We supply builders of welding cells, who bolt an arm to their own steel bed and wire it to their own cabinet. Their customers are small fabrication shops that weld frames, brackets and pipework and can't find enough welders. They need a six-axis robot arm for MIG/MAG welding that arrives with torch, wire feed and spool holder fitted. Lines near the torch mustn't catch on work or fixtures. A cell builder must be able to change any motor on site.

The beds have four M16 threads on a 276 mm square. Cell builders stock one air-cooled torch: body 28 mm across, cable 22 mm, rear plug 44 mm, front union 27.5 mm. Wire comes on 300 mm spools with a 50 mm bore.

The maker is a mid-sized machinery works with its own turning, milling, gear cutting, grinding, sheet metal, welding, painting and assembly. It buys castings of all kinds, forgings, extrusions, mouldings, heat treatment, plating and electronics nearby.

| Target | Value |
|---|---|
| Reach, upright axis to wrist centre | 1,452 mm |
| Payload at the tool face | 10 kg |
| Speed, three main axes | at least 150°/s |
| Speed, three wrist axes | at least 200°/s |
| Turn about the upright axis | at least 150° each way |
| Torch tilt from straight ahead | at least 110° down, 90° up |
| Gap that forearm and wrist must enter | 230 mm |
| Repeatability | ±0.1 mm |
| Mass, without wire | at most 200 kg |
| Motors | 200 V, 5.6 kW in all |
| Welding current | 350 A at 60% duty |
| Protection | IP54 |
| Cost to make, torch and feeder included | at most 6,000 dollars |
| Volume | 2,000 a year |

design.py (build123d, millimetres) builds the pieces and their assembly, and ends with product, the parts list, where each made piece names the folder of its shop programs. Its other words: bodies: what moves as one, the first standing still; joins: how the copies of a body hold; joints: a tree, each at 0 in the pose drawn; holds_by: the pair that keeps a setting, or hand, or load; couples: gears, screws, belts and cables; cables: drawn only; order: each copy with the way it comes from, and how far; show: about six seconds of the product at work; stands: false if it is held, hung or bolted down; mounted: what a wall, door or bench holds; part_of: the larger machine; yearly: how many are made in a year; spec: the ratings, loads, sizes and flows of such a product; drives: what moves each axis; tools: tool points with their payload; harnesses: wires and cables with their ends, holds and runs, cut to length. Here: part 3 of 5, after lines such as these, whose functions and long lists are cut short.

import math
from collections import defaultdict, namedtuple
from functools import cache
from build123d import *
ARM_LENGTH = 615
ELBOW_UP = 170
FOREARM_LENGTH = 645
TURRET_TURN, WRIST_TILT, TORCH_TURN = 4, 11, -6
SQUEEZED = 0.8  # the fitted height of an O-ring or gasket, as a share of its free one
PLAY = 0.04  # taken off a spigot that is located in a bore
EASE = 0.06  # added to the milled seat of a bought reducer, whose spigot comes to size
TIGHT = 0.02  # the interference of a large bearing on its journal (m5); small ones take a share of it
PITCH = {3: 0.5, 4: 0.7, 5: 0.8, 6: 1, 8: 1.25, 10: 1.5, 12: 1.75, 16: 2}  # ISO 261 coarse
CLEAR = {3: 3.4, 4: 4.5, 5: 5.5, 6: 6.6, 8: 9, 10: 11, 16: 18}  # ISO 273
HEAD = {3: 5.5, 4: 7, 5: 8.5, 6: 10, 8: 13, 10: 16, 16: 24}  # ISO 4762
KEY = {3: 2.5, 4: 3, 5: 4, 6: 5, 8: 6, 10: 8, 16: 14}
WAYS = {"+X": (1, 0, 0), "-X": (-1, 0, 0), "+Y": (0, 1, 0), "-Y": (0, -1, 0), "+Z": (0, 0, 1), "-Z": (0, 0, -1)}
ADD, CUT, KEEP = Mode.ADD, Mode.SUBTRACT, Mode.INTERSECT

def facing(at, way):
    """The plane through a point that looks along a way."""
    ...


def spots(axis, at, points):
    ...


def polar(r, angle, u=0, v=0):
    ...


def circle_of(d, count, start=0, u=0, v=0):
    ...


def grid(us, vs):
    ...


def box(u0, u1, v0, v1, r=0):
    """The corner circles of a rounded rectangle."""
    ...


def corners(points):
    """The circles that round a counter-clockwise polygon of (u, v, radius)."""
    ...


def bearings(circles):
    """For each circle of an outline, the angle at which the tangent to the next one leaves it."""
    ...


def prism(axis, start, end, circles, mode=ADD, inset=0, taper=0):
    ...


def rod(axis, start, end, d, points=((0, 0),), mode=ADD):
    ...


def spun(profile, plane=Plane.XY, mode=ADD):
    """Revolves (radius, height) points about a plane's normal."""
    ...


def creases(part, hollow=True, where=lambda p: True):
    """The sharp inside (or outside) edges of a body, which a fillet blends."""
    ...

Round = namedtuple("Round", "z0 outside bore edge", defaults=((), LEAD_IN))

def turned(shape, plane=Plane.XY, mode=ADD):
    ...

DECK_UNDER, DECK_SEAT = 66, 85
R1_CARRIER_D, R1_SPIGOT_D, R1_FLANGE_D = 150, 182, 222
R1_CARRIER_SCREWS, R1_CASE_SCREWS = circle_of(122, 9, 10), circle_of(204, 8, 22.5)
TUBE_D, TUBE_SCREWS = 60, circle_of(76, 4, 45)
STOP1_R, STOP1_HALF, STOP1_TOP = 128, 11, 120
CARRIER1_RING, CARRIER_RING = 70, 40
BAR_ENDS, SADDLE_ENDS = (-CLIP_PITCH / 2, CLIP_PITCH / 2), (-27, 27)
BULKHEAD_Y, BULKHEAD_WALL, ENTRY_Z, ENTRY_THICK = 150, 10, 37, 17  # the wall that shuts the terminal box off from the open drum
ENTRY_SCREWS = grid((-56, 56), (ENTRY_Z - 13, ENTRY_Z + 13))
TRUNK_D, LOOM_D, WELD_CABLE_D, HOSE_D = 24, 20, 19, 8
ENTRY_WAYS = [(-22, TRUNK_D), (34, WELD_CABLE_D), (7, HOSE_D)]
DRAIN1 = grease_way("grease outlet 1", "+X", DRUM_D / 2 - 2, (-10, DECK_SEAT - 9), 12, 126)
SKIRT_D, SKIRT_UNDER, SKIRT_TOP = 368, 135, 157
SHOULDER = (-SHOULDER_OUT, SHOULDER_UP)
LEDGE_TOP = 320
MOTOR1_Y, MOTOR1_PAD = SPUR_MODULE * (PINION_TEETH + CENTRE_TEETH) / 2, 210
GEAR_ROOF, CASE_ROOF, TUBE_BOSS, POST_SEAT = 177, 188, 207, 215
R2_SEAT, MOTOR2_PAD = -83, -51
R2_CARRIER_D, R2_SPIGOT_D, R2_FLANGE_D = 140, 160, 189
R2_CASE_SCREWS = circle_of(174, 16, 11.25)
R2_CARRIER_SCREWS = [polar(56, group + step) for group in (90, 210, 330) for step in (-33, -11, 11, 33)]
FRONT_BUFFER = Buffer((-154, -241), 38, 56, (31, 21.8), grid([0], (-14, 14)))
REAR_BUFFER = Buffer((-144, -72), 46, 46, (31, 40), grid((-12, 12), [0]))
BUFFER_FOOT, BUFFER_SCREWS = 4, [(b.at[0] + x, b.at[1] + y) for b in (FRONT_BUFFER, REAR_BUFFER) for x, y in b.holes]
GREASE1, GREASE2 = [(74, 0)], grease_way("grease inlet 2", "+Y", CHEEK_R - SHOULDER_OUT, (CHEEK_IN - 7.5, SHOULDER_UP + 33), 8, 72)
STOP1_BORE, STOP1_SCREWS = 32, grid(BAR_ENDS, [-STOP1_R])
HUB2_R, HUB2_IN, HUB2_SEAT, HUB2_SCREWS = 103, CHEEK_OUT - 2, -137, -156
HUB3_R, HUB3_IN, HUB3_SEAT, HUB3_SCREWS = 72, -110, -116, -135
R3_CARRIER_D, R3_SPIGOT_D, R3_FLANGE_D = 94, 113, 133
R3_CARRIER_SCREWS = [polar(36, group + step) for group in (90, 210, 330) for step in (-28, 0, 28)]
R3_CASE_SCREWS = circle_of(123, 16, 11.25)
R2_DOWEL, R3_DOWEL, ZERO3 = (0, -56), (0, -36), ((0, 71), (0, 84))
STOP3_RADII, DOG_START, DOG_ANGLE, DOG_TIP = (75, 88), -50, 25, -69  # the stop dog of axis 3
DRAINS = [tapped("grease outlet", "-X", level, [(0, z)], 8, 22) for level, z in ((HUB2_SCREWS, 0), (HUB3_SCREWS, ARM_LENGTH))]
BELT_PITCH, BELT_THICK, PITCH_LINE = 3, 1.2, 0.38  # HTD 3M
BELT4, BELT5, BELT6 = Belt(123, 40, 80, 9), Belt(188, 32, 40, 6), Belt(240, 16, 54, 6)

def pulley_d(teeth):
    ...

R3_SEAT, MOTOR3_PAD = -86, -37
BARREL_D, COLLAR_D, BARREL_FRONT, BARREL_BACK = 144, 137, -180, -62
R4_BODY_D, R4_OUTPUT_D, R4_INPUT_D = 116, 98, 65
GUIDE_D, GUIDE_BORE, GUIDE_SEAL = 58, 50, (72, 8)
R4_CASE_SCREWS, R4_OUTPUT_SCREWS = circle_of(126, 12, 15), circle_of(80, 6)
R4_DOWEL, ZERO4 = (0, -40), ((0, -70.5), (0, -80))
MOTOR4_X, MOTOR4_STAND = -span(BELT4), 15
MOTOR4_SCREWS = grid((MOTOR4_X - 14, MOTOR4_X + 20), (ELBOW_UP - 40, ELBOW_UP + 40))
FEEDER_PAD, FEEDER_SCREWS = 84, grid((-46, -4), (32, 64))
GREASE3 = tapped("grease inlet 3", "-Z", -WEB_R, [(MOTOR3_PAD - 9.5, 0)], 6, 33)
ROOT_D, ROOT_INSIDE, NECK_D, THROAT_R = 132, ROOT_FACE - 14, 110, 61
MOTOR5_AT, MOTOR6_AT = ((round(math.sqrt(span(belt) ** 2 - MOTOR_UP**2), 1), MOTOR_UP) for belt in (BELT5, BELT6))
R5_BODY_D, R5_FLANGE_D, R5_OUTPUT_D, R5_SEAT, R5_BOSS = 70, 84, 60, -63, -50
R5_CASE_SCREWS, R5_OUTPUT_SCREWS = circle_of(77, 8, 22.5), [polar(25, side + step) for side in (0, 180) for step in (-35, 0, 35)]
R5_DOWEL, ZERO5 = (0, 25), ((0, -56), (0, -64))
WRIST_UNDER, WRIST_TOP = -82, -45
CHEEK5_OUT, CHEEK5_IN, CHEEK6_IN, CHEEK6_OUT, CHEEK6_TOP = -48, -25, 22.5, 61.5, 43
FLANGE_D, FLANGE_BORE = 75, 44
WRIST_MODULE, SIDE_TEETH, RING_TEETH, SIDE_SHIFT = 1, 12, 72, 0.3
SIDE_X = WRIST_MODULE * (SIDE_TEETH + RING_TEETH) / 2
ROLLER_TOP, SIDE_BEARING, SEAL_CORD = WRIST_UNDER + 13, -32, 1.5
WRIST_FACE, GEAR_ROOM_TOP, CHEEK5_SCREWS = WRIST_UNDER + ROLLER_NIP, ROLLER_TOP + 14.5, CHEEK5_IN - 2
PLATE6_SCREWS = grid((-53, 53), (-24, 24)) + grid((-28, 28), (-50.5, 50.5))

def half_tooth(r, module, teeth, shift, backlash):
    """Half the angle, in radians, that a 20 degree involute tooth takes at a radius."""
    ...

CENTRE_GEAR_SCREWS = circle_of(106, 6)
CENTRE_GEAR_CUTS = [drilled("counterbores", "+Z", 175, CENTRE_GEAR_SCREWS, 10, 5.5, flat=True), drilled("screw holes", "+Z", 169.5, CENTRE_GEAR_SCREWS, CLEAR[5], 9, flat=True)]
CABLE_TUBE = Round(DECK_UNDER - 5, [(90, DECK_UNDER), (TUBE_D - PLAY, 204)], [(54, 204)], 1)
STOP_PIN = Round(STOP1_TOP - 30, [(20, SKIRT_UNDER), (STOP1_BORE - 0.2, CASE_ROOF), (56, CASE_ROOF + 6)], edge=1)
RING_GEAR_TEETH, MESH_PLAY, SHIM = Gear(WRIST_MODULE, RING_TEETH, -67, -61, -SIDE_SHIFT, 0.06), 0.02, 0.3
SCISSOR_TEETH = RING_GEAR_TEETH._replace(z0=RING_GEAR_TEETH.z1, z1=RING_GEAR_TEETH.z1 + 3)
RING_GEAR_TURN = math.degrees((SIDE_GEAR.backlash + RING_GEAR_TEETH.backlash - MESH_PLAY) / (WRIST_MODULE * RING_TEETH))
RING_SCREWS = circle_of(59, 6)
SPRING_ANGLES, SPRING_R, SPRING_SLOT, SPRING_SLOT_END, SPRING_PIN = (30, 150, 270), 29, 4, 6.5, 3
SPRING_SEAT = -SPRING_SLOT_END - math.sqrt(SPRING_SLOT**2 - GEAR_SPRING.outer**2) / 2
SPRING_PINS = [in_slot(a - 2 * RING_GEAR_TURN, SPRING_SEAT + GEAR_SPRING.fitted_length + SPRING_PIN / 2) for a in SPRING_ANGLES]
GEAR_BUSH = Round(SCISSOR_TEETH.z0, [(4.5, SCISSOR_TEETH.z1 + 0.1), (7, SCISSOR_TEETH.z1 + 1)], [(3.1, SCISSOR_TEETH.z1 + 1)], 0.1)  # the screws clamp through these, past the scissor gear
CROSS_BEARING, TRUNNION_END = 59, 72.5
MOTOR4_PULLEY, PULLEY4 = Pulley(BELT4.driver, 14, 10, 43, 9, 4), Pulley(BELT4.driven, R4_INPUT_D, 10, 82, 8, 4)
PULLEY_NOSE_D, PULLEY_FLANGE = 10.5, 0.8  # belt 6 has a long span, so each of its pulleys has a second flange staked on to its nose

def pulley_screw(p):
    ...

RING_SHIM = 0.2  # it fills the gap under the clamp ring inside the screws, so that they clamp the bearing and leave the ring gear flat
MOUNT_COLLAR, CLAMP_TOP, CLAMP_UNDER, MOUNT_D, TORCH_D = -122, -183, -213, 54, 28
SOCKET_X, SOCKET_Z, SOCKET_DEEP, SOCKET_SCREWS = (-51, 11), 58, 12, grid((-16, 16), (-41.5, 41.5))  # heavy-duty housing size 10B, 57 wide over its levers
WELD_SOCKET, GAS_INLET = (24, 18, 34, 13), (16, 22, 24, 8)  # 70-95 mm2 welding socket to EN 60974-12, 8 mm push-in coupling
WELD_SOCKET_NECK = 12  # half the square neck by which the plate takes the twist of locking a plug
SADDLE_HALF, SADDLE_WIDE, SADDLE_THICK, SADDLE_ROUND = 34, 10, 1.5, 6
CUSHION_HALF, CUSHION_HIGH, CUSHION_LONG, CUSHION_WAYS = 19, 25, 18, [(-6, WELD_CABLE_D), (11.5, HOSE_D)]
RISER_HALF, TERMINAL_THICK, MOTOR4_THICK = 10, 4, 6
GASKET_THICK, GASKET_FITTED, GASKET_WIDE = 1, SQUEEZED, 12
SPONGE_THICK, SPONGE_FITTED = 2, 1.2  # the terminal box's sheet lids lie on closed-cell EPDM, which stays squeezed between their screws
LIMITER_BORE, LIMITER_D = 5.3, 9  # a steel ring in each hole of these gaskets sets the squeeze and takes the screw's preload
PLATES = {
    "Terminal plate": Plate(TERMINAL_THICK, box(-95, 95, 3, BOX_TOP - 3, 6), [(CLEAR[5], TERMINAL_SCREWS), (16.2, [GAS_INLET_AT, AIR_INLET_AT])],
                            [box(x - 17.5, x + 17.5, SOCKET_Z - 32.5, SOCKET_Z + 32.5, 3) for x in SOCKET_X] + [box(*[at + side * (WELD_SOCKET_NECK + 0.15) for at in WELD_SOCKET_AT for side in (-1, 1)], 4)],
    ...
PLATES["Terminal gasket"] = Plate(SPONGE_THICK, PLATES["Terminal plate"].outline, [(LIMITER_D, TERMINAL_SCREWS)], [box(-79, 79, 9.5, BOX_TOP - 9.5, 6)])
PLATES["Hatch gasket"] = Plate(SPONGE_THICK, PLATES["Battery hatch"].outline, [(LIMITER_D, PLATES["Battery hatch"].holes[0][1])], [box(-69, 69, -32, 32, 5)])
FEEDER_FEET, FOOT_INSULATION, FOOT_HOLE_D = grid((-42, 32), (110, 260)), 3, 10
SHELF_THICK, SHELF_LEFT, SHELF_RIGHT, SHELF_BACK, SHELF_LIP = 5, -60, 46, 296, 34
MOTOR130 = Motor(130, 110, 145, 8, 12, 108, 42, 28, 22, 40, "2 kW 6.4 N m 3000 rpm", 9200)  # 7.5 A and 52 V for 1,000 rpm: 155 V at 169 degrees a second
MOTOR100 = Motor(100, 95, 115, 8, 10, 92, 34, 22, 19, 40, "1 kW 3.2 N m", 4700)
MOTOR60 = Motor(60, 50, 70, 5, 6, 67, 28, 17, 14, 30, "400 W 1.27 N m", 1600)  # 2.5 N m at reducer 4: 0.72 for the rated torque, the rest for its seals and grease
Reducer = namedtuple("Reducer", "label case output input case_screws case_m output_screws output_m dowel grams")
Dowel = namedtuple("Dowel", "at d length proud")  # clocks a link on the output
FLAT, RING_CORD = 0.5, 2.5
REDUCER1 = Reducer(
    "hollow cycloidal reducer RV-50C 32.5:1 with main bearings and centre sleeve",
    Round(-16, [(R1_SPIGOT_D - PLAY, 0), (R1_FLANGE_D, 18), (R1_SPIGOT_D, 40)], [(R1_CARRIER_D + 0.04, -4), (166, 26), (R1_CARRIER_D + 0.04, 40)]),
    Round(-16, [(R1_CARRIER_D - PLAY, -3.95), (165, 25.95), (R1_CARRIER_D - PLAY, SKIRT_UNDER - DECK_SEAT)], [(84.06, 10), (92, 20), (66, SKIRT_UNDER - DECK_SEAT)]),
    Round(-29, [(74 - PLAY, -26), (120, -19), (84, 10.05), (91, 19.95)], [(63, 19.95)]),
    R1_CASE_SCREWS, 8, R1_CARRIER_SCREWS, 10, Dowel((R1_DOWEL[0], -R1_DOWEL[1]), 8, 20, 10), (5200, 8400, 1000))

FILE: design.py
REDUCER2 = Reducer(
    "cycloidal reducer RV-80N 101:1 with main bearings and input gear",
    Round(-14, [(R2_SPIGOT_D - PLAY, 0), (R2_FLANGE_D, 16), (R2_SPIGOT_D, 44)], [(R2_CARRIER_D + 0.04, 0), (150, 30), (R2_CARRIER_D + 0.04, 44)]),
    Round(-14, [(R2_CARRIER_D - PLAY, 0.05), (149, 29.95), (R2_CARRIER_D - PLAY, R2_SEAT - HUB2_SEAT)], [(40.06, 30), (46, 42), (30, R2_SEAT - HUB2_SEAT)]),
    Round(-26, [(40, 30.05), (30, 41.95)], [(22, 9), (6.6, 20), (12, 41.95)]),
    R2_CASE_SCREWS, 8, R2_CARRIER_SCREWS, 10, Dowel((R2_DOWEL[0], -R2_DOWEL[1]), 8, 20, 10), (3000, 5900, 400))
REDUCER3 = Reducer(
    "cycloidal reducer RV-25N 107.7:1 with main bearings and input gear",
    Round(-30, [(R3_SPIGOT_D - PLAY, 0), (R3_FLANGE_D, 15), (R3_SPIGOT_D, 22)], [(R3_CARRIER_D + 0.04, -16), (102, 10), (R3_CARRIER_D + 0.04, 22)]),
    Round(-30, [(R3_CARRIER_D - PLAY, -15.95), (101, 9.95), (R3_CARRIER_D - PLAY, R3_SEAT - HUB3_SEAT)], [(32.06, 12), (38, 22), (24, R3_SEAT - HUB3_SEAT)]),
    Round(-43, [(32, 12.05), (24, 21.95)], [(19, -8), (6.6, 6), (12, 21.95)]),
    R3_CASE_SCREWS, 5, R3_CARRIER_SCREWS, 8, Dowel((R3_DOWEL[0], -R3_DOWEL[1]), 8, 20, 10), (1300, 2300, 200))
# No catalogue unit has a 50 mm cable way within this collar. The supplier builds one round a size 40 gear set, whose 75 x 100 flexible bearing leaves the cam a wall of 7 mm.
REDUCER4 = Reducer(
    "made-to-order large-bore strain wave reducer, size 40 gear set, 50:1, with crossed roller bearing",
    Round(-100, [(84, -38), (R4_BODY_D - PLAY, 0), (136, 10)], [(R4_INPUT_D + 0.06, -91), (74, -81), (R4_INPUT_D + 2, -34), (102.5, -6), (R4_OUTPUT_D + 0.04, -3), (106, 6), (R4_OUTPUT_D + 0.04, 10)]),
    Round(-33, [(102, -7), (R4_OUTPUT_D - PLAY, -2.95), (105, 5.95), (R4_OUTPUT_D - PLAY, 16)], [(100.4, -9), (GUIDE_D + EASE, 16)], 0.3),
    Round(-138 - MOTOR4_STAND, [(R4_INPUT_D - 0.01, -90.95), (73, -81.05), (R4_INPUT_D, -32), (100, -17)], [(60.4, -17)]),
    R4_CASE_SCREWS, 4, R4_OUTPUT_SCREWS, 6, Dowel(R4_DOWEL, 6, 16, 7), (1700, 880, 720))
REDUCER5 = Reducer(
    "flat cup-type strain wave reducer size 20 80:1 with crossed roller bearing and input shaft",
    Round(-9.5, [(62, -5), (R5_FLANGE_D, 0), (R5_BODY_D - PLAY, 14)], [(20.06, -5.5), (51.5, 3), (R5_OUTPUT_D + 0.04, 5), (65, 12), (R5_OUTPUT_D + 0.04, 14)], 0.3),
    Round(-4.5, [(51, 5.05), (64, 11.95), (R5_OUTPUT_D - PLAY, CHEEK5_OUT + 3 - R5_SEAT)], [(49.4, 8), (12.06, CHEEK5_OUT + 3 - R5_SEAT)], 0.3),
    Round(-28, [(10 - 0.01, -11), (20, -5.45), (26, -4), (49, 2.5), (16, 7.95), (12, 14)], edge=0.3),
    R5_CASE_SCREWS, 3, R5_OUTPUT_SCREWS, 4, Dowel(R5_DOWEL, 4, 10, 4), (190, 260, 90))
RING_AT = -8  # the O-ring on a case's spigot


def output_holes(r):
    """The output's screw circle, as its own z axis sees it."""
    return [(u, -v) for u, v in r.output_screws]


def make_reducer_case(r):
    with BuildPart() as case:
        turned(r.case)
        rod("Z", -20, 20, CLEAR[r.case_m], r.case_screws, CUT)
        if r is REDUCER4:
            rod("Z", 5.5, 10, 7.6, r.case_screws, CUT)
        elif r is not REDUCER5:
            turned(Round(RING_AT - 1.7, [(250, RING_AT + 1.7)], [(round(r.case.outside[0][0]) - 4, RING_AT + 1.7)], 0), mode=CUT)
    return case.part


def make_reducer_output(r):
    with BuildPart() as output:
        turned(r.output)
        face = r.output.outside[-1][1]
        rod("Z", face - 2 * r.output_m, face, r.output_m, output_holes(r), CUT)
        rod("Z", face - r.dowel.proud - 1, face, r.dowel.d + 0.02, [r.dowel.at], CUT)
    return output.part


def make_reducer_input(r):
    with BuildPart() as shaft:
        turned(r.input)
        start, (d, end) = r.input.z0, r.input.outside[0]
        if r is REDUCER1:
            rod("Z", -26, -19, 5, CENTRE_GEAR_SCREWS, CUT)
        elif r in (REDUCER2, REDUCER3):
            prism("Z", start, r.input.bore[0][1], box(0, r.input.bore[0][0] / 2 + 2.8, -3, 3), CUT)
        else:
            prism("Z", start, start + 17, box(round(d) / 2 - FLAT, d, -9, 9), CUT)
    return shaft.part


BEVEL_MODULE, BEVEL_PINION, BEVEL_WHEEL, BEVEL_FACE = 1, 15, 30, 5


def bevel_teeth(teeth, mate):
    """A straight bevel gear's rim and teeth, with its apex at the origin and its back toward -z."""
    cone, reach = math.atan2(teeth, mate), BEVEL_MODULE * math.hypot(teeth, mate) / 2
    along, out = Vector(math.sin(cone), 0, -math.cos(cone)), Vector(math.cos(cone), 0, math.sin(cone))
    virtual, toe = teeth / math.cos(cone), 1 - BEVEL_FACE / reach
    flank = []
    for rise in (-1.4, -0.5, 0, 0.5, 0.95):
        r = BEVEL_MODULE * (virtual / 2 + rise)
        half = half_tooth(r, BEVEL_MODULE, virtual, 0, MESH_PLAY / 2)
        flank.append((along * reach + out * (r * math.cos(half) - BEVEL_MODULE * virtual / 2), Vector(0, r * math.sin(half), 0)))
    heel = [p + w for p, w in flank] + [p - w for p, w in flank[::-1]]
    root = along * reach - out * 1.25 * BEVEL_MODULE
    spun([(0, root.Z * toe), (root.X * toe, root.Z * toe), (root.X, root.Z), (root.X - 0.5, root.Z - 0.5 * math.tan(cone)), (0, root.Z - 0.5 * math.tan(cone))])
    tooth = Solid.make_loft([Wire.make_polygon([p * k for p in heel]) for k in (toe + 0.002, 0.998)], ruled=True)
    with PolarLocations(0, teeth):
        add(tooth)


def make_bevel_wheel():
    with BuildPart() as wheel:
        bevel_teeth(BEVEL_WHEEL, BEVEL_PINION)
        turned(Round(SIDE_BEARING + 6 + SHIM, [(11.4, -17.5), (18, -9)], edge=0.3))
        with BuildPart(mode=CUT):
            rod("Z", SIDE_BEARING + 6, 0, 8)
            prism("Z", -19.4, 0, box(3.2, 5, -5, 5), CUT)
        rod("Z", -6.3, 0, 12, mode=CUT)
    return wheel.part


def make_bevel_pinion():
    with BuildPart() as pinion:
        bevel_teeth(BEVEL_PINION, BEVEL_WHEEL)
        turned(Round(SIDE_X - 90, [(8 - 0.01, SIDE_X - TRUNNION_END), (8 + TIGHT / 4, SIDE_X - CROSS_BEARING + SHIM), (10.4, -15)], edge=0.3))
        prism("Z", SIDE_X - 90, SIDE_X - 76, box(4 - FLAT, 5, -5, 5), CUT)
    return pinion.part


def make_belt(belt, far):
    """A belt round the driven pulley at the origin and the motor's at `far`; its teeth are drawn on the free spans."""
    circles = [(0, 0, pulley_d(belt.driven) / 2), (*far, pulley_d(belt.driver) / 2)]
    with BuildPart() as band:
        prism("Z", 0, belt.width, circles, inset=-BELT_THICK)
        prism("Z", 0, belt.width, circles, CUT)
        for angle in bearings(circles):
            a, b = (Vector(polar(r - 0.25, angle, u, v)) for u, v, r in circles)
            teeth = [a + (b - a).normalized() * s for s in range(12, int((b - a).length) - 9, BELT_PITCH)]
            rod("Z", 0, belt.width, 1.8, [(p.X, p.Y) for p in teeth])
    return band.part


# ---------------------------------------------------------------- standard parts
@cache
def make_screw(m, length):
    with BuildPart() as screw:
        spun([(0, -length), (m * 0.38, -length), (m / 2, m * 0.12 - length), (m / 2, 0), (HEAD[m] / 2, 0), (HEAD[m] / 2, m * 0.9), (HEAD[m] * 0.45, m), (0, m)])
        with BuildSketch(Plane.XY.offset(m)):
            RegularPolygon(KEY[m] / 2, 6, major_radius=False)
        extrude(amount=-0.55 * m, mode=CUT)
    return screw.part


def make_button_screw(m, length):
    with BuildPart() as screw:
        spun([(0, -length), (m * 0.38, -length), (m / 2, m * 0.12 - length), (m / 2, 0), (m * 0.95, 0), (m * 0.95, m * 0.08), (m * 0.87, m * 0.22), (m * 0.4, m * 0.55), (0, m * 0.55)])
        with BuildSketch(Plane.XY.offset(m * 0.55)):
            RegularPolygon(m / 3, 6, major_radius=False)
        extrude(amount=-0.35 * m, mode=CUT)
    return screw.part


def make_dowel(dowel):
    """A diamond pin. Its shank is p6, so that it can't turn in its reamed hole; its head is g6, and bears on two lands that face along y."""
    _, d, length, proud = dowel
    land, flank = d / 5, math.tan(math.radians(30))
    tip = (d + land / flank) / 2
    with BuildPart() as pin:
        turned(Round(0, [(d - 0.01, proud), (d + 0.018, length)], edge=d / 10))
        with BuildSketch():
            Circle(d)
            Polygon((tip * flank, 0), (0, tip), (-tip * flank, 0), (0, -tip), mode=CUT)
        extrude(amount=proud, mode=CUT)
    return pin.part


def make_nut(m, high):
    with BuildPart() as nut:
        with BuildSketch():
            RegularPolygon(0.8 * m, 6, major_radius=False)
            Circle(m / 2, mode=CUT)
        extrude(amount=high)
    return nut.part


@cache
def make_set_screw(m, length):
    with BuildPart() as screw:
        spun([(0, -length), (m * 0.38, -length), (m / 2, m * 0.12 - length), (m / 2, 0), (0, 0)])
        with BuildSketch():
            RegularPolygon(m / 4, 6, major_radius=False)
        extrude(amount=-0.39 * length, mode=CUT)
    return screw.part


@cache
def make_ring(bore, outside, wide):
    with BuildPart() as ring:
        turned(Round(0, [(outside, wide)], [(bore, wide)], min(0.3, wide / 5)))
    return ring.part


@cache
def make_race(bore, outside, wide, inner):
    """One ring of a bearing; the rolling elements are drawn as a rib of the outer ring."""
    parting = bore + 0.32 * (outside - bore)
    with BuildPart() as race:
        if inner:
            turned(Round(0, [(parting, wide * 0.3), (parting - 0.8, wide * 0.7), (parting, wide)], [(bore, wide)], 0.2))
        else:
            turned(Round(0, [(outside, wide)], [(bore + 0.68 * (outside - bore), 0.3), (parting + 0.04, wide * 0.3 + 0.02), (parting - 0.76, wide * 0.7 - 0.02), (parting + 0.04, wide - 0.3), (bore + 0.68 * (outside - bore), wide)], 0))
    return race.part


@cache
def make_lip_seal(bore, outside, wide):
    with BuildPart() as seal:
        a, b = bore / 2, outside / 2 + 0.1
        spun([(a + 0.6, 0), (b, 0), (b, wide), (b - 1.5, wide), (b - 1.5, 1.5), (a + 2, 1.5), (a + 1.6, wide - 1), (a, wide - 1), (a, wide - 2)])
    return seal.part


def make_o_ring(bore, cord):
    with BuildPart() as ring:
        Torus((bore + cord) / 2, cord / 2)
    return ring.part


def make_end_cap():
    with BuildPart() as cap:
        spun([(0, 0), (16.1, 0), (16.1, -7), (14.5, -7), (14.5, -1.5), (0, -1.5)])
    return cap.part


def make_buffer(b):
    with BuildPart() as buffer:
        (front, back), top = b.high, max(b.high)
        prism("X", -b.wide, b.wide, corners([(-b.long / 2, 0, 0), (b.long / 2, 0, 0), (b.long / 2, back, 3), (-b.long / 2, front, 3)]))
        prism("Z", 0, top, box(-b.wide / 2, b.wide / 2, -b.long / 2, b.long / 2, 7), KEEP)
        rod("Z", 0, top, CLEAR[5], b.holes, CUT)
        rod("Z", BUFFER_FOOT, top, 9.5, b.holes, CUT)
    return buffer.part


def make_stop_pad():
    with BuildPart() as pad:
        prism("Z", 0, 8, box(-10, 10, -6, 6, 2))
    return pad.part


def make_entry_frame():
    """One half of the split cable entry; its rubber inserts and its gasket are drawn in one with it."""
    with BuildPart() as frame:
        half = ENTRY_THICK / 2
        prism("Y", -half, half, corners([(-66, 0, 0), (66, 0, 0), (66, 25, 5), (-66, 25, 5)]))
        for x, d in ENTRY_WAYS:
            rod("Y", -half, half, d, [(x, 0)], CUT)
        rod("Y", -half, half, CLEAR[5], [(x, z - ENTRY_Z) for x, z in ENTRY_SCREWS if z > ENTRY_Z], CUT)
    return frame.part


def make_feeder_bush():
    with BuildPart() as bush:
        turned(Round(-FOOT_INSULATION, [(22, 0), (FOOT_HOLE_D - 0.3, SHELF_THICK + 2)], [(6.4, SHELF_THICK + 2)], 0.3))
    return bush.part


@cache
def make_grommet(bore, hole, sheet):
    with BuildPart() as grommet:
        turned(Round(-2, [(hole + 2, 0), (hole, sheet), (hole + 6, sheet + 4)], [(bore, sheet + 4)]))
    return grommet.part


@cache
def make_post(m, length):
    """A hexagon spacer with a stud at its foot and a tapped top."""
    with BuildPart() as post:
        with BuildSketch():
            RegularPolygon(HEAD[m] / 2, 6, major_radius=False)
        extrude(amount=length)
        rod("Z", -1.25 * m, 0, m)
        rod("Z", length - 1.75 * m, length, m, mode=CUT)
    return post.part


def make_standoff():
    with BuildPart() as standoff:
        turned(Round(0, [(5.4, 12)], edge=0.3))
        rod("Z", 0, 6, 3, mode=CUT)
    return standoff.part


@cache
def make_socket():
    with BuildPart() as socket:
        prism("Z", 0, 4, box(-21.5, 21.5, -46.5, 46.5, 4))
        prism("Z", 4, 28, box(-21.5, 21.5, -36.5, 36.5, 4))
        prism("Z", -SOCKET_DEEP, 0, box(-17, 17, -32, 32, 3))
        prism("Z", 14, 28, box(-17.5, 17.5, -32.5, 32.5, 2), CUT)
        rod("Z", 6, 14, 2, grid(range(-12, 13, 5), range(-21, 22, 7)), CUT)
        rod("Z", 0, 4, CLEAR[4], SOCKET_SCREWS, CUT)
        for end in (-1, 1):  # the two locking levers, shut
            rod("X", -28.5, 28.5, 7, [(end * 18, 9)])
            for side in (-1, 1):
                prism("X", side * 23, side * 27, [(end * 18, 9, 6), (end * 30, 36, 5)])
                prism("X", side * 23, side * 27, [(end * 30, 36, 5), (end * 43, 42, 4)])
            rod("X", -25, 25, 7, [(end * 43, 42)])
    return socket.part


def make_bulkhead(d, outside, inside, bore):
    """A socket or coupling that a nut holds in the terminal plate."""
    with BuildPart() as bulkhead:
        turned(Round(-inside, [(d, 0), (d + 8, 4), (d + 3, outside)], [(5.5, -8), (bore + 0.2, outside)]))
    return bulkhead.part


def make_welding_socket():
    with BuildPart() as socket:
        add(make_bulkhead(*WELD_SOCKET))
        turned(Round(0, [(37, 4)], [(WELD_SOCKET[0], 4)]))
        with BuildPart():
            prism("Z", 0.5 - TERMINAL_THICK, 0, box(*[side * (WELD_SOCKET_NECK + 0.05) for side in (-1, 1, -1, 1)], 4))
            rod("Z", -TERMINAL_THICK, 0, WELD_SOCKET[0] - 4, mode=CUT)
    return socket.part


def make_bulkhead_nut(d):
    with BuildPart() as nut:
        with BuildSketch():
            RegularPolygon(d / 2 + 3, 6, major_radius=False)
            Circle(d / 2, mode=CUT)
        extrude(amount=5)
    return nut.part


# ---------------------------------------------------------------- bought wire feeder (on the elbow's origin)
FEEDER_FOOT, FEEDER_TOP, FEEDER_HALF, FEEDER_NOSE, FEEDER_FRONT, FEEDER_BACK = FEEDER_PAD + SHELF_THICK + FOOT_INSULATION, 244, 68, 54, 84, 290
FEEDER_WELD, FEEDER_GAS, FEEDER_AIR = (-42, FEEDER_BACK + 8, 196), (-22, FEEDER_BACK + 8, 160), (56, FEEDER_FRONT - 8, 112)
FEEDER_SOCKET, SHOCK_SOCKET, TACHO_SOCKET = (-46, FEEDER_FRONT - 10, 208), (FEEDER_HALF + 10, 120, 200), (FEEDER_HALF + 10, 120, 164)
EURO_THREAD, EURO_NUT, EURO_TAIL = 33, 44, FEEDER_NOSE - 88  # Euro torch connector, M33x2


def make_feeder():
    with BuildPart() as feeder:
        floor, shoulder = FEEDER_FOOT + 5, FEEDER_TOP - 18
        prism("X", -FEEDER_HALF, FEEDER_HALF, corners([(y, z, 5) for y, z in ((FEEDER_FRONT, floor), (FEEDER_BACK, floor), (FEEDER_BACK, shoulder), (FEEDER_BACK - 18, FEEDER_TOP), (FEEDER_FRONT + 18, FEEDER_TOP), (FEEDER_FRONT, shoulder))]))
        fillet(creases(feeder.part, False), 2)
        for y, z in grid((135, 187, 239), (122, 138, 204, 220)):  # louvres
            prism("X", -FEEDER_HALF, 3 - FEEDER_HALF, [(y - 18, z, 3), (y + 18, z, 3)], CUT)
        for y in (130, 226):  # the door's hinges
            rod("Y", y, y + 18, 8, [(20, FEEDER_TOP)])
        prism("X", FEEDER_HALF, FEEDER_HALF + 5, box(172, 202, 112, 132, 3))  # its latch
        rod("Z", FEEDER_FOOT, floor, 22, FEEDER_FEET)
        rod("Z", FEEDER_FOOT, FEEDER_FOOT + 14, 6, FEEDER_FEET, CUT)
        turned(Round(FEEDER_NOSE, [(EURO_THREAD, FEEDER_NOSE + 13), (38, FEEDER_NOSE + 18), (30, FEEDER_FRONT)], [(22, FEEDER_NOSE + 12), (4, FEEDER_FRONT)], 1), facing((0, 0, ELBOW_UP), "+Y"))  # Euro torch socket
        turned(Round(FEEDER_BACK, [(16, FEEDER_BACK + 20)], [(4, FEEDER_BACK + 20)]), facing((0, 0, ELBOW_UP), "+Y"))  # wire inlet
        for mouth, d, way in ((FEEDER_WELD, 26, "-Y"), (FEEDER_GAS, 16, "-Y"), (FEEDER_AIR, 14, "+Y")):
            turned(Round(0, [(d, 9)], [(5.5, 9)]), facing(mouth, way))
        rod("Y", FEEDER_SOCKET[1], FEEDER_FRONT, 14, [FEEDER_SOCKET[::2]])
        rod("X", FEEDER_HALF, SHOCK_SOCKET[0], 12, [SHOCK_SOCKET[1:], TACHO_SOCKET[1:]])
    return feeder.part


def make_euro_plug():
    """The torch cable's rear end. Its tail lies free in the guide tube, and its union nut passes that tube."""
    with BuildPart() as plug:
        turned(Round(EURO_TAIL, [(26, EURO_TAIL + 14), (30, EURO_TAIL + 30), (36, FEEDER_NOSE - 12), (EURO_NUT, FEEDER_NOSE + 10)], [(22, EURO_TAIL + 10), (4, FEEDER_NOSE), (EURO_THREAD, FEEDER_NOSE + 10)], 1))
        turned(Round(FEEDER_NOSE - 2, [(21.8, FEEDER_NOSE + 11.5)], [(4, FEEDER_NOSE + 11.5)], 1))
        rod("Z", FEEDER_NOSE - 12, FEEDER_NOSE + 10, 6, circle_of(EURO_NUT + 3, 12), CUT)
    return plug.part


# ---------------------------------------------------------------- bought torch (on the wrist's origin)
SLEEVE_TOP, BODY_TOP, SENSOR_TOP, SENSOR_UNDER, BELLOWS_UNDER, HOLDER_TOP, HOLDER_UNDER = -70, -158, -228, -277, -290, -303, -333
NECK_TUBE, NECK_STRAIGHT, NECK_RADIUS, NECK_BEND, NECK_TAIL = 19, 29, 90, 35, 42
NOZZLE_SEAT, NOZZLE_LONG = 20, 74
COUPLING_D, COUPLING_TOP = 16, BODY_TOP + 12  # the M16x1.5 stub on which the torch cable's union sleeve is screwed
TIP_SEAT = NOZZLE_SEAT + NOZZLE_LONG - 28
NECK_KNEE = Vector(0, *polar(NECK_RADIUS, 180 + NECK_BEND, NECK_RADIUS, HOLDER_UNDER - NECK_STRAIGHT))
NECK_WAY = Vector(0, *polar(1, 270 + NECK_BEND))
NECK_END = Plane(NECK_KNEE + NECK_WAY * NECK_TAIL, (1, 0, 0), NECK_WAY)


def make_cable_sleeve():
    with BuildPart() as sleeve:
        turned(Round(BODY_TOP, [(27.5, -126), (26, SLEEVE_TOP)], [(COUPLING_D, COUPLING_TOP + 1), (6, SLEEVE_TOP)]))
        for side in (-1, 1):  # spanner flats
            prism("X", side * 12, side * 15, box(-15, 15, BODY_TOP, COUPLING_TOP), CUT)
    return sleeve.part


def make_torch_body():
    with BuildPart() as body:
        turned(Round(SENSOR_TOP, [(42, CLAMP_UNDER - 1), (TORCH_D, BODY_TOP), (COUPLING_D, COUPLING_TOP)], [(6, COUPLING_TOP)], 1))
    return body.part


def make_shock_sensor():
    with BuildPart() as sensor:
        prism("Z", SENSOR_UNDER + 10, SENSOR_TOP, box(-21, 21, -21, 21))
        chamfer(sensor.edges().filter_by(Axis.Z), 7)
        turned(Round(SENSOR_UNDER, [(39, SENSOR_UNDER + 11)], edge=1))
        rod("Z", SENSOR_UNDER, SENSOR_TOP, 6, mode=CUT)
    return sensor.part


def make_bellows():
    with BuildPart() as bellows:
        turned(Round(BELLOWS_UNDER, [(40, BELLOWS_UNDER + 5), (33, BELLOWS_UNDER + 7), (43, SENSOR_UNDER)], [(6, SENSOR_UNDER)], 1.8))
    return bellows.part


def make_sensor_stem():
    with BuildPart() as stem:
        turned(Round(HOLDER_TOP, [(26, HOLDER_TOP + 3), (33, BELLOWS_UNDER)], [(6, BELLOWS_UNDER)], 1))
    return stem.part


def make_neck_holder():
    with BuildPart() as holder:
        prism("Z", HOLDER_UNDER, HOLDER_TOP, box(-14, 14, -14, 14, 2))
        prism("Z", HOLDER_UNDER, HOLDER_UNDER + 16, box(-11, 11, 10, 26, 2))
        turned(Round(-20, [(10, -10)]), facing((0, 19, HOLDER_UNDER + 8), "+X"))
        rod("Z", HOLDER_UNDER, HOLDER_TOP, 6, mode=CUT)
    return holder.part


def make_torch_neck():
    with BuildPart() as neck:
        with BuildLine() as path:
            straight = Line((0, 0, HOLDER_UNDER), (0, 0, HOLDER_UNDER - NECK_STRAIGHT))
            TangentArc(straight @ 1, NECK_KNEE, tangent=(0, 0, -1))
            Line(NECK_KNEE, NECK_END.origin)
        with BuildSketch(Plane.XY.offset(HOLDER_UNDER)):
            Circle(NECK_TUBE / 2)
            Circle(3, mode=CUT)
        sweep(path=path.wire())
    return neck.part


def make_nozzle_seat():
    with BuildPart() as seat:
        turned(Round(0, [(20, NOZZLE_SEAT), (17, NOZZLE_SEAT + 10), (11, TIP_SEAT)], [(6, TIP_SEAT)]), NECK_END)
        with Locations(Plane(NECK_END.offset(NOZZLE_SEAT + 16).origin, z_dir=(1, 0, 0))):
            Cylinder(1.25, 12, mode=CUT)  # gas ports
    return seat.part


def make_nozzle():
    with BuildPart() as nozzle:
        a, b = NOZZLE_SEAT, NOZZLE_SEAT + NOZZLE_LONG
        spun([(8.5, a), (10.5, a), (10.5, b - 20), (8.5, b), (7, b), (8.5, b - 20)], NECK_END)
    return nozzle.part


def make_contact_tip():
    with BuildPart() as tip:  # M6, for 1.2 mm wire
        turned(Round(TIP_SEAT - 7, [(6, TIP_SEAT), (8, NOZZLE_SEAT + NOZZLE_LONG - 1)], [(1.3, NOZZLE_SEAT + NOZZLE_LONG - 1)]), NECK_END)
    return tip.part


def make_shunt_strap():
    """The sleeved braid that leads the welding current past the shock sensor."""
    with BuildPart() as strap:
        bow = [(12, HOLDER_TOP + 4, 16), (18, SENSOR_TOP - 22, 20)]
        prism("Y", -12, 12, bow)
        fillet(creases(strap.part, False), 4)
        prism("Y", -12, 12, bow, CUT, inset=9)
        prism("Y", -12, 12, corners([(-20, -340, 0), (14, -340, 0), (14, HOLDER_TOP, 0), (22, HOLDER_TOP + 8, 0), (22, SENSOR_UNDER + 8, 0), (21, SENSOR_UNDER + 10, 0), (21, -200, 0), (-20, -200, 0)]), CUT)
    return strap.part


def make_switch_plug():
    """The taped plug of the collision switch, whose leads join the torch cable."""
    with BuildPart() as plug:
        spun([(0, -216), (5, -214), (8, -206), (8, -196), (6.5, -190), (7.5, -180), (5, -170), (0, -168)], Plane((-35.5, -22, 0)))
        for points in ([(-35.5, -22, -212), (-30, -20, -226), (-17.5, -17.5, -240)], [(-35.5, -22, -172), (-26, -18, -150), (-11.4, -7.8, -130)]):
            with BuildLine() as lead:
                Spline(*points, tangents=[(0, 0, points[1][2] - points[0][2]), (-points[2][0], -points[2][1], 0)])
            with BuildSketch(Plane(points[0])):
                Circle(1.6)
            sweep(path=lead.wire())
    return plug.part


ON_BASE = Rot(0, 0, -TURRET_TURN)
ON_TURRET = Location()
ON_ARM = Pos(0, *SHOULDER)
ON_ELBOW = ON_ARM * Pos(0, 0, ARM_LENGTH)
ON_FOREARM = ON_ELBOW * Pos(0, -FOREARM_LENGTH, ELBOW_UP)
ON_WRIST = ON_FOREARM * Rot(-WRIST_TILT, 0, 0)
ON_FLANGE = ON_WRIST * Rot(0, 0, TORCH_TURN)

BLUE, BLACK, STEEL, BRIGHT = "#1484d6 paint", "black paint", "blackened steel", "steel"
PIECES, PLACES, BODIES, JOINS = {}, defaultdict(list), defaultdict(list), []
BENCHES = [[]]  # the order of assembly, and the groups that are being built aside


def made(name, material, finish, **more):
    PIECES[name] = {"folder": name.lower().replace(" ", "_"), "material": material, "finish": finish, **more}
    return name


def bought(name, label, finish=None, **more):
    PIECES[name] = {"bought": label, **({"finish": finish} if finish else {}), **more}
    return name


def thread(d, start, end, male=False, pitch=None):
    return {"male": male, "d": d, "pitch": pitch or PITCH[d], "from": list(start), "to": list(end)}


def point(place, *p):
    return [round(v, 3) for v in (place * Pos(*p)).position]


def heading(place, way):
    way = WAYS[way] if isinstance(way, str) else way
    return [round(v, 5) for v in ((place * Pos(*way)).position - place.position).normalized()]


def seat(place, p, way):
    return place * facing(p, way).location


def copy(name, body, place):
    PLACES[name].append(place)
    BODIES[body].append(f"{name}-{len(PLACES[name])}")
    return BODIES[body][-1]


def step(copies, way=None, travel=60, **more):
    BENCHES[-1].append({"put": list(copies), **({"from": way, "travel": travel} if way and BENCHES[-1] else {}), **more})
    return copies


def fit(name, body, place, way="+Z", travel=60):
    """One copy, brought in along one of its own axes."""
    return step([copy(name, body, place)], heading(place, way), travel)[0]


def aside():
    BENCHES.append([])


def bring(group, way, travel):
    steps = BENCHES.pop()
    BENCHES[-1].append({"group": group, "steps": steps})
    step(["@" + group], way, travel)


def screws(m, length, body, place, way, at, points, finish=STEEL, lift=2):
    """Set with thread locker, which also seals those that open into a gear room; the black and the painted ones are class 12.9."""
    name = bought(f"{'Painted screw' if finish == BLUE else 'Screw'} M{m}x{length}", f"ISO4762 M{m}x{length}", finish)
    return step([copy(name, body, seat(place, p, way)) for p in spots(way[1], at, points)], heading(place, way), length + lift)


def motor(m, body, rotor_body, place, travel=60):
    label = f"AC servo motor {m.label} 200 V, frame {m.frame}, with 24 V brake and 17-bit absolute encoder"
    end = {"threads": [thread(6, (0, 0, m.reach), (0, 0, m.reach - 18))]} if m.frame > 60 else {}
    parts = [("stator", body, BLACK, 0.55, {}), ("rotor", rotor_body, BRIGHT, 0.23, end), ("brake", body, BLACK, 0.18, {}), ("encoder", body, "black plastic", 0.04, {})]
    return step([copy(bought(f"Servo {m.frame} {part}", label, finish, grams=round(m.grams * share), **more), on, place) for part, on, finish, share, more in parts], heading(place, "-Z"), travel)


def motor_screws(m, length, body, place):
    screws(m.screw, length, body, place, "-Z", -m.flange, circle_of(m.circle, 4, 45))


def output_place(r, place):
    return (ON_BASE if r is REDUCER1 else ON_WRIST * ON_FOREARM.inverse() if r is REDUCER5 else Location()) * place


def clocking_dowel(r, body, place, link):
    """Pressed into a link; it slides into the reducer's output, so the link goes on one way only and can't slip.

    Its lands face round the axis: it only clocks the link, which the output's spigot centres."""
    at, d, length, proud = r.dowel
    spot = output_place(r, place) * Pos(*at, r.output.outside[-1][1] - proud) * Rot(0, 0, math.degrees(math.atan2(at[1], at[0])))
    pin = bought(f"Dowel {d}x{length}", f"diamond dowel pin {d}x{length}, hardened and ground, shank p6, head g6 and {proud} long", BRIGHT, material="steel")
    pressed(fit(pin, body, spot, "-Z", length), link)


def reducer(n, r, bodies, place, way, travel, finish=STEEL):
    """Fits those of a reducer's case, output and input that are given a body."""
    face = r.output.outside[-1][1]
    tapped_in = [[], [thread(r.output_m, (*p, face), (*p, face - 2 * r.output_m)) for p in output_holes(r)], [thread(5, (*p, -26), (*p, -19)) for p in CENTRE_GEAR_SCREWS] * (r is REDUCER1)]
    places = [place, output_place(r, place), place]
    parts = zip(("case", "output", "input"), (finish, BRIGHT, BRIGHT), r.grams, tapped_in, bodies, places)
    return step([copy(bought(f"Reducer {n} {part}", r.label, look, material="steel", grams=g, threads=t), body, at) for part, look, g, t, body, at in parts if body], heading(place, way), travel)


def geared_motor(n, m, r, body, place, reducer_place, travel):
    """The input gear is keyed and screwed to the shaft on a bench, so the motor goes in and out with the reducer in place."""
    aside()
    motor(m, body, f"rotor {n}", place)
    o_ring(m.spigot, 2, body, place)
    reducer(n, r, (None, None, f"rotor {n}"), reducer_place, "+Z", 45)
    screws(6, 25, f"rotor {n}", reducer_place, "+Z", r.input.bore[1][1], [(0, 0)])
    bring(f"motor {n}", heading(place, "-Z"), travel)
    motor_screws(m, 20, body, place)


def o_ring(bore, cord, body, face, travel=50):
    """An O-ring against a face; it is drawn round, where it lies squeezed."""
    return fit(bought(f"O-ring {bore}x{cord}", f"ORING {bore}x{cord}", material="rubber NBR"), body, face * Pos(0, 0, SQUEEZED * cord / 2), travel=travel)


def case_ring(spigot, body, place):
    return o_ring(spigot - 4, RING_CORD, body, seat(place, (0, 0, RING_AT + SQUEEZED * RING_CORD / 2), "-Z"), 40)


BEARINGS = {"6814": (70, 90, 10, 135), "6810": (50, 65, 7, 50), "698": (8, 19, 6, 7), "688": (8, 16, 5, 4), "RB7013": (70, 100, 13, 350)}  # 6810 and 688 have contact seals (2RS)


def bearing(size, inner_body, outer_body, place, way="+Z", travel=40):
    label = f"crossed roller bearing {size}" if size[0] == "R" else f"BEARING {size}" if len(size) == 3 else f"deep groove ball bearing {size}"
    return step([copy(bought(f"Bearing {size} {ring}", label, BRIGHT, material="steel", grams=round(BEARINGS[size][3] * share, 1)), body, place) for ring, body, share in (("inner", inner_body, 0.4), ("outer", outer_body, 0.6))], heading(place, way), travel)


def lip_seal(bore, outside, wide, body, place, way, housing):
    name = bought(f"Lip seal {bore}", f"radial shaft seal DIN 3760 {bore}x{outside}x{wide}", "black rubber", material="rubber NBR")
    pressed(fit(name, body, place, way, 80), housing)


def pressed(a, b):
    JOINS.append([a, b, "press"])


def pulley(name, p, body, place, way="+Z"):
    if p.nose:
        aside()
    wheel = fit(made(name, "aluminium 6061-T6", "aluminium"), body, place, way, 40)
    if p.nose:
        PIECES[name]["set"] = True
        flange = bought(f"Pulley flange {p.hub_d}", f"timing pulley flange {PULLEY_NOSE_D}x{p.hub_d}x{PULLEY_FLANGE}", "zinc steel", material="steel")
        JOINS.append([wheel, fit(flange, body, place * Pos(0, 0, -PULLEY_FLANGE), "-Z", 10), "stake"])
        bring(name.lower(), heading(place, way), 40)
    length, z = p.screw + 2, pulley_screw(p).points[0][1]
    fit(bought(f"Set screw M{p.screw}x{length}", f"ISO4026 M{p.screw}x{length}"), body, seat(place, (p.bore / 2 - FLAT + length, 0, z), "+X"), travel=length + 4)
    return wheel


def plate(name, body, place, way="+Z", finish="zinc steel", travel=40):
    return fit(made(name, "mild steel S235", finish), body, place, way, travel)


def belt(n, spec, body, place):
    name = bought(f"Belt {n}", f"timing belt HTD {spec.teeth * BELT_PITCH}-3M-{spec.width}", "black rubber", material="rubber CR")
    return step([copy(name, body, place)], in_place="wound")[0]  # an endless belt, slipped over its pulleys and tensioned by sliding the motor plate


def tie_bar(body, place):
    """A bar for cable ties, on two bosses."""
    bar = plate("Tie bar", body, place, travel=12)
    screws(5, 10, body, place, "+Z", 2, grid(BAR_ENDS, [0]))
    return bar

def saddle_clamp(body, place, length):
    cushion = fit(bought("Cushion", f"slit EPDM clamp insert for lines of {WELD_CABLE_D} and {HOSE_D} mm", "black rubber", material="rubber EPDM"), body, place, travel=30)
    plate("Saddle", body, place, travel=30)
    screws(5, length, body, place, "+Z", SADDLE_THICK, grid(SADDLE_ENDS, [0]), lift=CUSHION_HIGH + 2)
    return cushion


def posts(m, height, body, place, way, at, points):
    threads = [thread(m, (0, 0, 0), (0, 0, -1.25 * m), True), thread(m, (0, 0, height), (0, 0, height - 1.75 * m))]
    name = bought(f"Spacer M{m}x{height}", f"hexagon spacer M{m}x{height} male-female", "zinc steel", material="steel", threads=threads)
    step([copy(name, body, seat(place, p, way)) for p in spots(way[1], at, points)], heading(place, way), 14)


def riser_bar(place, height):
    """A bar for cable ties, on two posts beside the cable tube."""
    posts(8, height, "turret", place, "+Z", 0, grid(BAR_ENDS, [0]))
    bar = plate("Riser bar", "turret", place * Pos(0, 0, height), travel=12)
    screws(8, 14, "turret", place, "+Z", height + PLATES["Riser bar"].thick, grid(BAR_ENDS, [0]))
    return bar


def gasket(name, body, face, way="+Z", material="rubber NBR", fitted=GASKET_FITTED):
    """A gasket on the side `way` of a face; it is drawn at its free thickness."""
    return fit(made(name, material, "black rubber"), body, face * Pos(0, 0, (WAYS[way][2] * fitted - PLATES[name].thick) / 2), way, 40)


def sponge_gasket(name, face, way):
    gasket(name, "base", face, way, "foam", SPONGE_FITTED)
    limiter = bought("Gasket limiter", f"spacer washer {LIMITER_BORE}x{LIMITER_D}x{SPONGE_FITTED}", "zinc steel", material="steel")
    step([copy(limiter, "base", seat(face, (*p, 0), way)) for p in PLATES[name].holes[0][1]], heading(face, way), 10)


def grease_plugs(body, place, way, at, points, m=6, length=8):
    for spot in spots(way[1], at, points):
        fit(bought(f"Set screw M{m}x{length}", f"ISO4026 M{m}x{length}", BLUE), body, seat(place, spot, way), travel=length + 4)


def grommet(bore, hole, sheet, body, place, way="+Z", travel=20):
    """Slit down one side, so that it goes round a cable whose plugs are on."""
    return fit(bought(f"Grommet {bore}x{hole}", f"slit rubber grommet {bore}x{hole}x{sheet}", "black rubber", material="rubber CR"), body, place, way, travel)


def shim(outside, body, place, way, travel, bore=8):
    return fit(bought(f"Shim {outside}", f"shim ring {bore}x{outside}, picked in steps of 0.02 mm", BRIGHT, material="steel"), body, place, way, travel)


# ---------------------------------------------------------------- axis 1: the turret takes its gears and reducer on a bench
fit(made("Base", "ductile iron", BLUE), "base", ON_BASE)
AT_R1 = seat(ON_TURRET, (0, 0, SKIRT_UNDER), "-Z")
clocking_dowel(REDUCER1, "base", AT_R1, "Base-1")
grease_plugs("base", ON_BASE, DRAIN1.way, DRAIN1.at - 2, DRAIN1.points, 12, 12)
o_ring(CARRIER1_RING, 2, "base", ON_BASE * Pos(0, 0, DECK_SEAT - 2 * SQUEEZED))
aside()
fit(made("Turret", "ductile iron", BLUE), "turret", ON_TURRET)
screws(8, 10, "turret", ON_TURRET, "+Z", CASE_ROOF, GREASE1)
lip_seal(TUBE_D, 80, 8, "turret", seat(ON_TURRET, (0, 0, GEAR_ROOF + 20), "-Z"), "+Z", "Turret-1")  # its lip faces the grease
aside()
reducer(1, REDUCER1, ("turret", "base", "centre gear"), AT_R1, "+Z", 80)
case_ring(R1_SPIGOT_D, "turret", AT_R1)
fit(made("Centre gear", "alloy steel 42CrMo4", BRIGHT), "centre gear", ON_TURRET)
screws(5, 14, "centre gear", ON_TURRET, "+Z", CENTRE_GEAR_CUTS[1].at, CENTRE_GEAR_SCREWS)
pressed(bearing("6814", "centre gear", "turret", Pos(0, 0, GEAR_ROOF))[0], "Centre gear-1")
bring("reducer 1", [0, 0, -1], 90)
screws(8, 35, "turret", AT_R1, "+Z", 18, R1_CASE_SCREWS)
bring("turret", [0, 0, 1], 80)
screws(10, 35, "base", ON_BASE, "-Z", DECK_UNDER, R1_CARRIER_SCREWS)  # base and turret lie in a turn-over stand for these and the tube's screws; upright, it leaves the drum open below
aside()
fit(made("Cable tube", "steel C45", STEEL), "base", ON_BASE)
o_ring(TUBE_D, 2, "base", ON_BASE * Pos(0, 0, DECK_UNDER), 145)
bring("cable tube", [0, 0, -1], 220)
screws(5, 12, "base", ON_BASE, "-Z", CABLE_TUBE.z0, TUBE_SCREWS)
pressed(fit(made("Tube liner", "acetal (POM)", "black plastic"), "base", ON_BASE, travel=160), "Cable tube-1")
AT_STOP = Pos(0, -STOP1_R, 0)
aside()
fit(made("Stop pin", "alloy steel 42CrMo4", STEEL), "turret", AT_STOP)  # its sleeve meets the base's lug just beyond each limit
JOINS.append([fit(bought("Stop sleeve", "polyurethane sleeve 20x30x30, 95 Shore A", "black rubber", material="TPU"), "turret", AT_STOP * Pos(0, 0, STOP_PIN.z0), "-Z"), "Stop pin-1", "glue"])
bring("stop pin", [0, 0, 1], 105)
screws(5, 16, "turret", ON_TURRET, "+Z", STOP_PIN.outside[-1][1], STOP1_SCREWS)

AT_MOTOR1 = seat(ON_TURRET, (0, MOTOR1_Y, MOTOR1_PAD), "-Z")
aside()
motor(MOTOR130, "turret", "rotor 1", AT_MOTOR1)
o_ring(MOTOR130.spigot, 2, "turret", AT_MOTOR1)
AT_PINION = Pos(0, MOTOR1_Y, 0)
fit(made("Pinion", "alloy steel 42CrMo4", BRIGHT), "rotor 1", AT_PINION, "-Z")
fit(bought("End washer", "washer 6.6x28x2.5", BRIGHT, material="steel"), "rotor 1", AT_PINION * Pos(0, 0, 166.5), "-Z")
screws(6, 16, "rotor 1", AT_PINION, "-Z", 166.5, [(0, 0)])
bring("motor 1", [0, 0, 1], 400)
motor_screws(MOTOR130, 25, "turret", AT_MOTOR1)

# ---------------------------------------------------------------- axis 2
AT_R2, AT_MOTOR2 = seat(ON_ARM, (R2_SEAT, 0, 0), "-X"), seat(ON_ARM, (MOTOR2_PAD, 0, 0), "-X")
aside()
reducer(2, REDUCER2, ("turret", "lower arm", None), AT_R2, "+Z", 80)
case_ring(R2_SPIGOT_D, "turret", AT_R2)
bring("reducer 2", [-1, 0, 0], 120)
screws(8, 30, "turret", AT_R2, "+Z", 16, R2_CASE_SCREWS)
geared_motor(2, MOTOR130, REDUCER2, "turret", AT_MOTOR2, AT_R2, 320)
screws(8, 10, "turret", ON_TURRET, GREASE2.way, GREASE2.at, GREASE2.points)
for name, wedge in (("Stop buffer", FRONT_BUFFER), ("Rear buffer", REAR_BUFFER)):
    fit(bought(name, f"polyurethane wedge buffer {wedge.wide}x{wedge.long}, 95 Shore A, on a steel foot", "black rubber", material="TPU"), "turret", Pos(*wedge.at, LEDGE_TOP))
screws(5, 12, "turret", ON_TURRET, "+Z", LEDGE_TOP + BUFFER_FOOT, BUFFER_SCREWS)
AT_R3, AT_MOTOR3 = seat(ON_ELBOW, (R3_SEAT, 0, 0), "-X"), seat(ON_ELBOW, (MOTOR3_PAD, 0, 0), "-X")
aside()
fit(made("Lower arm", "ductile iron", BLUE), "lower arm", ON_ARM)
for place, level, unit, unit_place, drain in zip((ON_ARM, ON_ELBOW), (HUB2_SEAT, HUB3_SEAT), (REDUCER2, REDUCER3), (AT_R2, AT_R3), DRAINS):
    clocking_dowel(unit, "lower arm", unit_place, "Lower arm-1")
    o_ring(CARRIER_RING, 2, "lower arm", seat(place, (level - 2 * SQUEEZED, 0, 0), "+X"))
    screws(8, 10, "lower arm", ON_ARM, drain.way, drain.at, drain.points, BLUE)
for angle, way in ((DOG_START, "-Z"), (DOG_START + DOG_ANGLE, "+Z")):  # the elbow's lugs meet these 2 degrees beyond each limit
    flank = seat(ON_ELBOW * Rot(angle, 0, 0), (DOG_TIP - 10, sum(STOP3_RADII) / 2, 0), way)
    JOINS.append([fit(bought("Stop pad", "polyurethane pad 20x12x8, 95 Shore A", "black rubber", material="TPU"), "lower arm", flank, travel=10), "Lower arm-1", "glue"])
bring("lower arm", [-1, 0, 0], 120)
screws(10, 35, "lower arm", ON_ARM, "-X", HUB2_SCREWS, R2_CARRIER_SCREWS, BLUE)

# ---------------------------------------------------------------- axes 3 and 4: the elbow is built on a bench
AT_R4, AT_MOTOR4 = seat(ON_ELBOW, (0, BARREL_FRONT, ELBOW_UP), "-Y"), seat(ON_ELBOW, (MOTOR4_X, BARREL_BACK + MOTOR4_STAND, ELBOW_UP), "+Y") * Rot(0, 0, 90)
aside()
fit(made("Elbow housing", "aluminium A356", BLUE), "elbow", ON_ELBOW)
grease_plugs("elbow", ON_ELBOW, "-Z", GREASE3.at, GREASE3.points)
aside()
reducer(3, REDUCER3, ("elbow", "lower arm", None), AT_R3, "+Z", 80, BLUE)
case_ring(R3_SPIGOT_D, "elbow", AT_R3)
bring("reducer 3", [-1, 0, 0], 100)
screws(5, 30, "elbow", AT_R3, "+Z", 15, R3_CASE_SCREWS)
geared_motor(3, MOTOR100, REDUCER3, "elbow", AT_MOTOR3, AT_R3, 200)
reducer(4, REDUCER4, ("elbow", "forearm", "wave 4"), AT_R4, "+Z", 150, BLUE)
screws(4, 16, "elbow", AT_R4, "+Z", 5.5, R4_CASE_SCREWS)
pulley("Pulley 4", PULLEY4, "wave 4", AT_R4 * Pos(0, 0, REDUCER4.input.z0), "-Z")
posts(4, MOTOR4_STAND, "elbow", ON_ELBOW, "+Y", BARREL_BACK, MOTOR4_SCREWS)
aside()
motor(MOTOR60, "elbow", "rotor 4", AT_MOTOR4)
plate("Motor 4 plate", "elbow", AT_MOTOR4 * Rot(0, 0, -90))
motor_screws(MOTOR60, 12, "elbow", AT_MOTOR4)
pulley("Motor 4 pulley", MOTOR4_PULLEY, "rotor 4", AT_MOTOR4 * Pos(0, 0, 10))
bring("motor 4", [0, 1, 0], 120)
screws(4, 12, "elbow", ON_ELBOW, "+Y", BARREL_BACK + MOTOR4_STAND + MOTOR4_THICK, MOTOR4_SCREWS)
belt(4, BELT4, "elbow", AT_R4 * Pos(0, 0, REDUCER4.input.z0 + 0.5))
bring("elbow", [1, 0, 0], 60)
screws(8, 30, "lower arm", ON_ELBOW, "-X", HUB3_SCREWS, R3_CARRIER_SCREWS, BLUE)

aside()
clocking_dowel(REDUCER4, "forearm", AT_R4, fit(made("Forearm", "aluminium A356", BLUE), "forearm", ON_FOREARM))
bring("forearm", [0, -1, 0], 60)
step([copy(bought("Washer M6", "ISO7089 M6", STEEL), "forearm", seat(ON_FOREARM, p, "-Y")) for p in spots("Y", ROOT_INSIDE, R4_OUTPUT_SCREWS)], [0, -1, 0], 20)  # 300 HV
screws(6, 20, "forearm", ON_FOREARM, "-Y", ROOT_INSIDE - 1.6, R4_OUTPUT_SCREWS)

# ---------------------------------------------------------------- axis 6: the wrist is built on a bench
AT_SIDE = ON_WRIST * Pos(SIDE_X, 0, 0) * Rot(0, 0, 180 / SIDE_TEETH - TORCH_TURN * RING_TEETH / SIDE_TEETH)
AT_R5, AT_TRUNNION = seat(ON_FOREARM, (R5_SEAT, 0, 0), "+X"), seat(ON_WRIST, (0, 0, 0), "+X")
aside()
clocking_dowel(REDUCER5, "wrist", AT_R5, fit(made("Wrist housing", "aluminium A356", BLUE), "wrist", ON_WRIST))
lip_seal(50, 62, 5, "wrist", seat(ON_WRIST, (0, 0, ROLLER_TOP + 20), "-Z"), "+Z", "Wrist housing-1")
pressed(fit(bought("Needle bearing", "drawn cup needle bearing HK1010", BRIGHT, material="steel", grams=4), "wrist", AT_SIDE * Pos(0, 0, GEAR_ROOM_TOP), "-Z"), "Wrist housing-1")
fit(made("Side shaft", "case-hardening steel 16MnCr5", BRIGHT), "side shaft", AT_SIDE, "-Z", 80)
inner, outer = bearing("698", "side shaft", "wrist", AT_SIDE * Pos(0, 0, SIDE_BEARING), travel=80)
pressed(inner, "Side shaft-1")
pressed(outer, "Wrist housing-1")
fit(made("Bearing spacer", "free-cutting steel 11SMnPb30", BRIGHT), "wrist", AT_SIDE, travel=75)
fit(bought("Set screw M4x8", "ISO4026 M4x8"), "wrist", seat(ON_WRIST, (SIDE_X + (19 - PLAY) / 2 + 8, 0, SIDE_BEARING + 10), "+X"), travel=15)
BEVELS = "hardened straight bevel gear of a lapped pair, module 1, "
shim(11.4, "side shaft", AT_SIDE * Pos(0, 0, SIDE_BEARING + 6), "+Z", 75)
fit(bought("Bevel wheel", BEVELS + "30 teeth", BRIGHT, material="steel"), "side shaft", AT_SIDE, travel=75)
fit(bought("Bevel washer", "washer 3.2x11x1", BRIGHT, material="steel"), "side shaft", AT_SIDE * Pos(0, 0, -6.3))
screws(3, 8, "side shaft", AT_SIDE, "+Z", -5.3, [(0, 0)])
aside()
fit(made("Flange", "alloy steel 42CrMo4", BRIGHT), "flange", ON_FLANGE)
bearing("RB7013", "flange", "wrist", ON_WRIST * Pos(0, 0, WRIST_UNDER))
shim(55, "flange", ON_FLANGE * Pos(0, 0, ROLLER_TOP - RING_SHIM), "+Z", 40, bore=51)
plate("Clamp ring", "flange", ON_FLANGE * Pos(0, 0, ROLLER_TOP))
AT_RING, AT_SCISSOR = (ON_FLANGE * Rot(0, 0, way * RING_GEAR_TURN) for way in (-1, 1))
fit(made("Ring gear", "alloy steel 42CrMo4", BRIGHT), "flange", AT_RING)
for angle in SPRING_ANGLES:
    slot = seat(AT_RING * Rot(0, 0, angle), (SPRING_R, SPRING_SEAT, RING_GEAR_TEETH.z1 - SPRING_SLOT / 2), "+Y")
    step([copy(made("Gear spring", "spring steel", BRIGHT), "flange", slot)], heading(ON_FLANGE, "+Z"), 25)
aside()
fit(made("Scissor gear", "alloy steel 42CrMo4", BRIGHT), "flange", AT_SCISSOR)
for x, y in SPRING_PINS:
    pressed(fit(bought("Roll pin", f"slotted roll pin ISO 8752 {SPRING_PIN}x6", STEEL, material="steel"), "flange", AT_SCISSOR * Pos(x, y, SCISSOR_TEETH.z0 - 3.6), "-Z", 10), "Scissor gear-1")
bring("scissor gear", heading(ON_FLANGE, "+Z"), 25)
step([copy(bought("Gear bush", "flanged steel spacer bush for M3", BRIGHT, material="steel"), "flange", ON_FLANGE * Pos(x, y, 0)) for x, y in RING_SCREWS], heading(ON_FLANGE, "+Z"), 18)
step([copy(bought("Button screw M3x16", "ISO7380 M3x16", STEEL), "flange", ON_FLANGE * Pos(x, y, GEAR_BUSH.outside[-1][1])) for x, y in RING_SCREWS], heading(ON_FLANGE, "+Z"), 18)
bring("flange", heading(ON_WRIST, "-Z"), 50)
o_ring(100, SEAL_CORD, "wrist", seat(ON_WRIST, (0, 0, WRIST_UNDER + SQUEEZED * SEAL_CORD), "-Z"))
plate("Bearing plate", "wrist", ON_WRIST * Pos(0, 0, WRIST_UNDER - 8), "-Z", STEEL)
screws(4, 12, "wrist", ON_WRIST, "-Z", WRIST_UNDER - 3.5, PLATE6_SCREWS)
lip_seal(FLANGE_D, 95, 5, "wrist", ON_WRIST * Pos(0, 0, WRIST_UNDER - 7.5), "-Z", "Bearing plate-1")
pressed(fit(bought("End cap", "end cover seal EC 32x7", BLUE, material="rubber NBR"), "wrist", ON_WRIST * Pos(SIDE_X, 0, CHEEK6_TOP - 0.5)), "Wrist housing-1")  # a rubber-coated steel cup
